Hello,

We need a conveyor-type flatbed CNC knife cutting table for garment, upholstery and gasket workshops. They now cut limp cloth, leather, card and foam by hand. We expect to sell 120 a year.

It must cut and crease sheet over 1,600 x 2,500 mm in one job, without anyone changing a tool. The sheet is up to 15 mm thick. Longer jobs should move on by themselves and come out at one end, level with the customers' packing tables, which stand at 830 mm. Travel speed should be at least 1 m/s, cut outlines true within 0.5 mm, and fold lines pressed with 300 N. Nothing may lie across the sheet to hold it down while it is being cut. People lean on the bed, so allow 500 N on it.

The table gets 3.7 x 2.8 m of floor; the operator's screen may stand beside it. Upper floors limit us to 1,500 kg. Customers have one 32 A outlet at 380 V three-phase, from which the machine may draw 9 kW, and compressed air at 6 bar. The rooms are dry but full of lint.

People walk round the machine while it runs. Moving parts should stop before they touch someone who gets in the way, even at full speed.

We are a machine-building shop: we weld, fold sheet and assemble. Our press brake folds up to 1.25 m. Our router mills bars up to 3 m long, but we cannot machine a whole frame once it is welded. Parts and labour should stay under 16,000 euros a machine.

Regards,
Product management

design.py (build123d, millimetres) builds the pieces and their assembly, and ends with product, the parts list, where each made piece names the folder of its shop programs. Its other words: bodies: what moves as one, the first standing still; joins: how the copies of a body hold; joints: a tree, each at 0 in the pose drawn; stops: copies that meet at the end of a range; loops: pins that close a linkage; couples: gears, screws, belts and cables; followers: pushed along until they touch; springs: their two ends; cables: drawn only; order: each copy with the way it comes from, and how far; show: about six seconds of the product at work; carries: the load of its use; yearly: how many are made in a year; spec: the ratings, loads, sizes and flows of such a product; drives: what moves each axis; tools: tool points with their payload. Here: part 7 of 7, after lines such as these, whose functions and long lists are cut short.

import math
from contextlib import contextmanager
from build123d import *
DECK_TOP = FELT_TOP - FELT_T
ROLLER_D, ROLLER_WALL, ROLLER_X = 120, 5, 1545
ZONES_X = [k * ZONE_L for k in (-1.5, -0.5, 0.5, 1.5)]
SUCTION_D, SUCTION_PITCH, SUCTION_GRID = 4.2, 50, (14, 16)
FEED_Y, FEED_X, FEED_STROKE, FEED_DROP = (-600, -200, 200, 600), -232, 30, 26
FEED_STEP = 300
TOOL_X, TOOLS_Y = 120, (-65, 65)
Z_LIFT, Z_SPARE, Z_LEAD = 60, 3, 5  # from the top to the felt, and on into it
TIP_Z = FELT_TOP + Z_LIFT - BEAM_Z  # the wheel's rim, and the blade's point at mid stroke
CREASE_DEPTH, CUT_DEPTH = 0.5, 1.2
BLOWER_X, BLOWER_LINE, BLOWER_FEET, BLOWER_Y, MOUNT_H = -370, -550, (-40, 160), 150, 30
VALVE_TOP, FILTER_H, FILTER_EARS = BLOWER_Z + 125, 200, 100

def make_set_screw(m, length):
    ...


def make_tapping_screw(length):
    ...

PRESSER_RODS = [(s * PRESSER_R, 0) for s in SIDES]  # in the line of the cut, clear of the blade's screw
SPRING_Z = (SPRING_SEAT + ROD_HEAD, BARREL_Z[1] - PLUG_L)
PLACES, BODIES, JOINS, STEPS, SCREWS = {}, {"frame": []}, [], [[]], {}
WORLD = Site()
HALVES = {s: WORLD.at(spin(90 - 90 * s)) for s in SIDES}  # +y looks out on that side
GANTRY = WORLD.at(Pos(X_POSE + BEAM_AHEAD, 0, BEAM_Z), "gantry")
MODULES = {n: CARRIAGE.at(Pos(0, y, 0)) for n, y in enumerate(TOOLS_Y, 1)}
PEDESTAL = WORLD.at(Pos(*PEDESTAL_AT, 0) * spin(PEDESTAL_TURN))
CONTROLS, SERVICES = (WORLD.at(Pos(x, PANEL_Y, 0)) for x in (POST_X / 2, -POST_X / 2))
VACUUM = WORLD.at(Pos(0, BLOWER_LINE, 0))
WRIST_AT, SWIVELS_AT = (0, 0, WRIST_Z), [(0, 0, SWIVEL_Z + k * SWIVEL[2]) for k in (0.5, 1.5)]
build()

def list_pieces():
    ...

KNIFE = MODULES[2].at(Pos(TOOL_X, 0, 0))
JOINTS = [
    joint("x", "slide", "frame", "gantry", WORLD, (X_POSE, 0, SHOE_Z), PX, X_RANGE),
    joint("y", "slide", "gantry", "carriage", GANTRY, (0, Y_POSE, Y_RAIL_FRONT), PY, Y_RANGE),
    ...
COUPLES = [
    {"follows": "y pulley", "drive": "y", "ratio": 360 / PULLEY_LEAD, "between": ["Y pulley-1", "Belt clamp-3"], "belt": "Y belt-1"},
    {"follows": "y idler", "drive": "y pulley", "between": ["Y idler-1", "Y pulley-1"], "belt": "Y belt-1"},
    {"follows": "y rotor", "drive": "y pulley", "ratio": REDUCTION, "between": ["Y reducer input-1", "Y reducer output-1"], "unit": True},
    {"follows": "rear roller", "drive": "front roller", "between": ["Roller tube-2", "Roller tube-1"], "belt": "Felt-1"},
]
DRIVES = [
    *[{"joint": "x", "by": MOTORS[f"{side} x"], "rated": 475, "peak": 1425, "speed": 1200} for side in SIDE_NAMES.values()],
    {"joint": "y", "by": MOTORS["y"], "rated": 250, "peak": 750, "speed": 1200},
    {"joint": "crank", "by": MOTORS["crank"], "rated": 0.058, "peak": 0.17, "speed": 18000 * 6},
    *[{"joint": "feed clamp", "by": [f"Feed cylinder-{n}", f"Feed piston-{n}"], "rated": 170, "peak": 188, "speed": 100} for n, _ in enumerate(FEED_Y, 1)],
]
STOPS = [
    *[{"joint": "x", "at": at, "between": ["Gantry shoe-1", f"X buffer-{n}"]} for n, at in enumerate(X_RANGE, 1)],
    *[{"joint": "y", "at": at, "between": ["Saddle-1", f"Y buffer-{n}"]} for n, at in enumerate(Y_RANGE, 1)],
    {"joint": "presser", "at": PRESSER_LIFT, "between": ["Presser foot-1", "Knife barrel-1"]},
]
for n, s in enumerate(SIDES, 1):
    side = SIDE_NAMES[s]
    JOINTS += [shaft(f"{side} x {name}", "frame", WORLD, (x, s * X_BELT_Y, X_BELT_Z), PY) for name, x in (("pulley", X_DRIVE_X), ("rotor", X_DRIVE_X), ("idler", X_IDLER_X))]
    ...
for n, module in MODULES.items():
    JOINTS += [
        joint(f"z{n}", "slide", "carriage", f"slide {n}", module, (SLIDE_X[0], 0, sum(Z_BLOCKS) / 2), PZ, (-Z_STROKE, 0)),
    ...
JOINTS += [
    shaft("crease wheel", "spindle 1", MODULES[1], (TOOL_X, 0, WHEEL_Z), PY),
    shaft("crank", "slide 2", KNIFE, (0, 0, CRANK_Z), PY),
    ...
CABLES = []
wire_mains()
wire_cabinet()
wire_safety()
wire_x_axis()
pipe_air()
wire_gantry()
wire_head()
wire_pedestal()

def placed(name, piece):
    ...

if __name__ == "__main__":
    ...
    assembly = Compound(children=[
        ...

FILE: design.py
        *placed("Set screw M10x10", make_set_screw(10, 10)),  # Set screw M10x10
        *placed("Tapping screw 3.5x9.5", make_tapping_screw(9.5)),  # Tapping screw 3.5x9.5
        *placed("Tapping screw 3.5x13", make_tapping_screw(13)),  # Tapping screw 3.5x13
    ])

product = {
    "name": "Conveyor flatbed knife cutter 1625",
    "yearly": 120,
    "pieces": list_pieces(),
    "bodies": BODIES,
    "joins": JOINS,
    "joints": JOINTS,
    "couples": COUPLES,
    "drives": DRIVES,
    "stops": STOPS,
    "loops": [{"between": ["crosshead", "piston"], "at": KNIFE.point(at), "axis": [0, 0, 1]} for at in SWIVELS_AT],  # the swivel's two bearings
    "followers": [{"joint": "presser", "between": ["Presser foot-1", "Felt-1"], "toward": -1}],
    "springs": [{"copy": f"Presser spring-{n}", "from": ["presser", KNIFE.point(x, y, SPRING_Z[0])], "to": ["spindle 2", KNIFE.point(x, y, SPRING_Z[1])]} for n, (x, y) in enumerate(PRESSER_RODS, 1)],
    "tools": [{"on": f"Tool sleeve-{n}", "at": module.point(TOOL_X, 0, TIP_Z), "payload_kg": 2} for n, module in MODULES.items()],
    "carries": [{"on": ["Deck top skin-2", "Deck top skin-3", "Deck top skin-6", "Deck top skin-7"], "newtons": 500}],
    # 380 V, 3 phases and neutral, 32 A: mains cable, isolator in the casing, main breaker in the cabinet. Its earth core goes to studs on the casing
    # and the plate, and on to the control panel, the filter and, in their cables, every motor on the mains and the head's plate and lid. From the main breaker:
    #   motor breaker and contactor 3 (coil on the output board), 4 x 2.5 mm2: blower, 4 kW, 8.5 A.
    #   branch breaker (16 A), filter, two poles of contactors 1 and 2 in series, 220 V, 10 A: seven servo drives, chained by a bus cable to the controller.
    #     X drives (4.2 A, peak 13): a motor and an encoder cable each, through the rear panel.
    #     Y drive (2.8 A, peak 8.4): a motor and an encoder cable through the X chain.
    #     Z and C drives (1.1 A, peak 3.3): a hybrid cable each through both chains to the head board, with the encoder.
    # 24 V, 14.6 A: power supply behind the filter. From there:
    #   motion controller (1 A), safety relay with the light beams (0.5 A), fan (0.2 A).
    #   output board (1.5 A): ten valves, the blower's contactor, the pointer; inputs for four X limits, two Y limits (sensor hubs, X chain),
    #     two Z and two C switches (head board, both chains), and two that tell why the safety relay has tripped.
    #   the third poles of contactors 1 and 2 in series, and only behind them:
    #     knife driver (10 A): knife motor, 4.6 A, through both chains and the head board.
    #     a fuse (2 A) for the thin leads of:
    #       two brake relays, each worked by its Z drive: the brakes (0.3 A each), through both chains and the head board.
    #       dump valve (0.1 A), in the line that presses the feed clamp down.
    # Three stop buttons and four light beams, on cables of their own, trip the safety relay. It tells the controller at once to brake all axes at
    # peak force, and 0.1 s later drops both contactors: servos and knife are dead, the brakes close and the clamp is vented, until reset is pressed.
    # The fan blows filtered air into the cabinet, which leaves by the control panel's slots. Each cable is drawn as one strand for all its cores
    # 220 V, 0.4 A, from the filter, ahead of the contactors: the computer; Ethernet to the controller.
    # Air, 6 bar: regulator, valve island; eight zone gates, the reversing valve, and four feed cylinders through the X chain.
    "cables": CABLES,
    "order": STEPS[0],
    "show": [
        {"move": {"x": 700, "y": -900}, "seconds": 1},
        {"move": {"z1": -Z_LIFT - CREASE_DEPTH}, "seconds": 0.3},
        {"move": {"x": 1700, "crease wheel": 3180}, "seconds": 1, "steady": True},
        {"move": {"z1": 0, "c1": 90, "z2": -Z_LIFT - CUT_DEPTH, "c2": 90}, "seconds": 0.4},
        {"move": {"y": 100, "crank": 3600}, "seconds": 1, "steady": True},
        {"move": {"c2": 180, "crank": 4320}, "seconds": 0.2, "steady": True},
        {"move": {"x": 500, "crank": 8640}, "seconds": 1.2, "steady": True},
        {"move": {"z2": 0, "c1": 0, "c2": 0}, "seconds": 0.3},
        {"move": {"x": 0, "y": 0}, "seconds": 0.6},
        {"move": {"feed clamp": -FEED_DROP}, "seconds": 0.3},
        {"move": {"x": FEED_STEP, "front roller": round(math.degrees(FEED_STEP / (ROLLER_D / 2)))}, "seconds": 0.8},
        {"move": {"feed clamp": 0}, "seconds": 0.3},
    ],
    "spec": {
        "grams": 1318000,
        "volts": 380,
        "watts": 9000,
        "loads": [{"on": "Crease wheel-1", "newtons": 300, "way": [0, 0, 1], "at": MODULES[1].point(TOOL_X, 0, TIP_Z)}],
        # From a suction hole through a zone gate, the girder and the cross duct into the filter
        "flows": [{"of": "air", "bar": 0.25, "bore": 4, "in": [ZONES_X[2] + SUCTION_PITCH / 2, SUCTION_PITCH * 3 / 2, DECK_TOP - 1], "out": [0, BLOWER_LINE, VALVE_TOP + 20]}],
    },
}
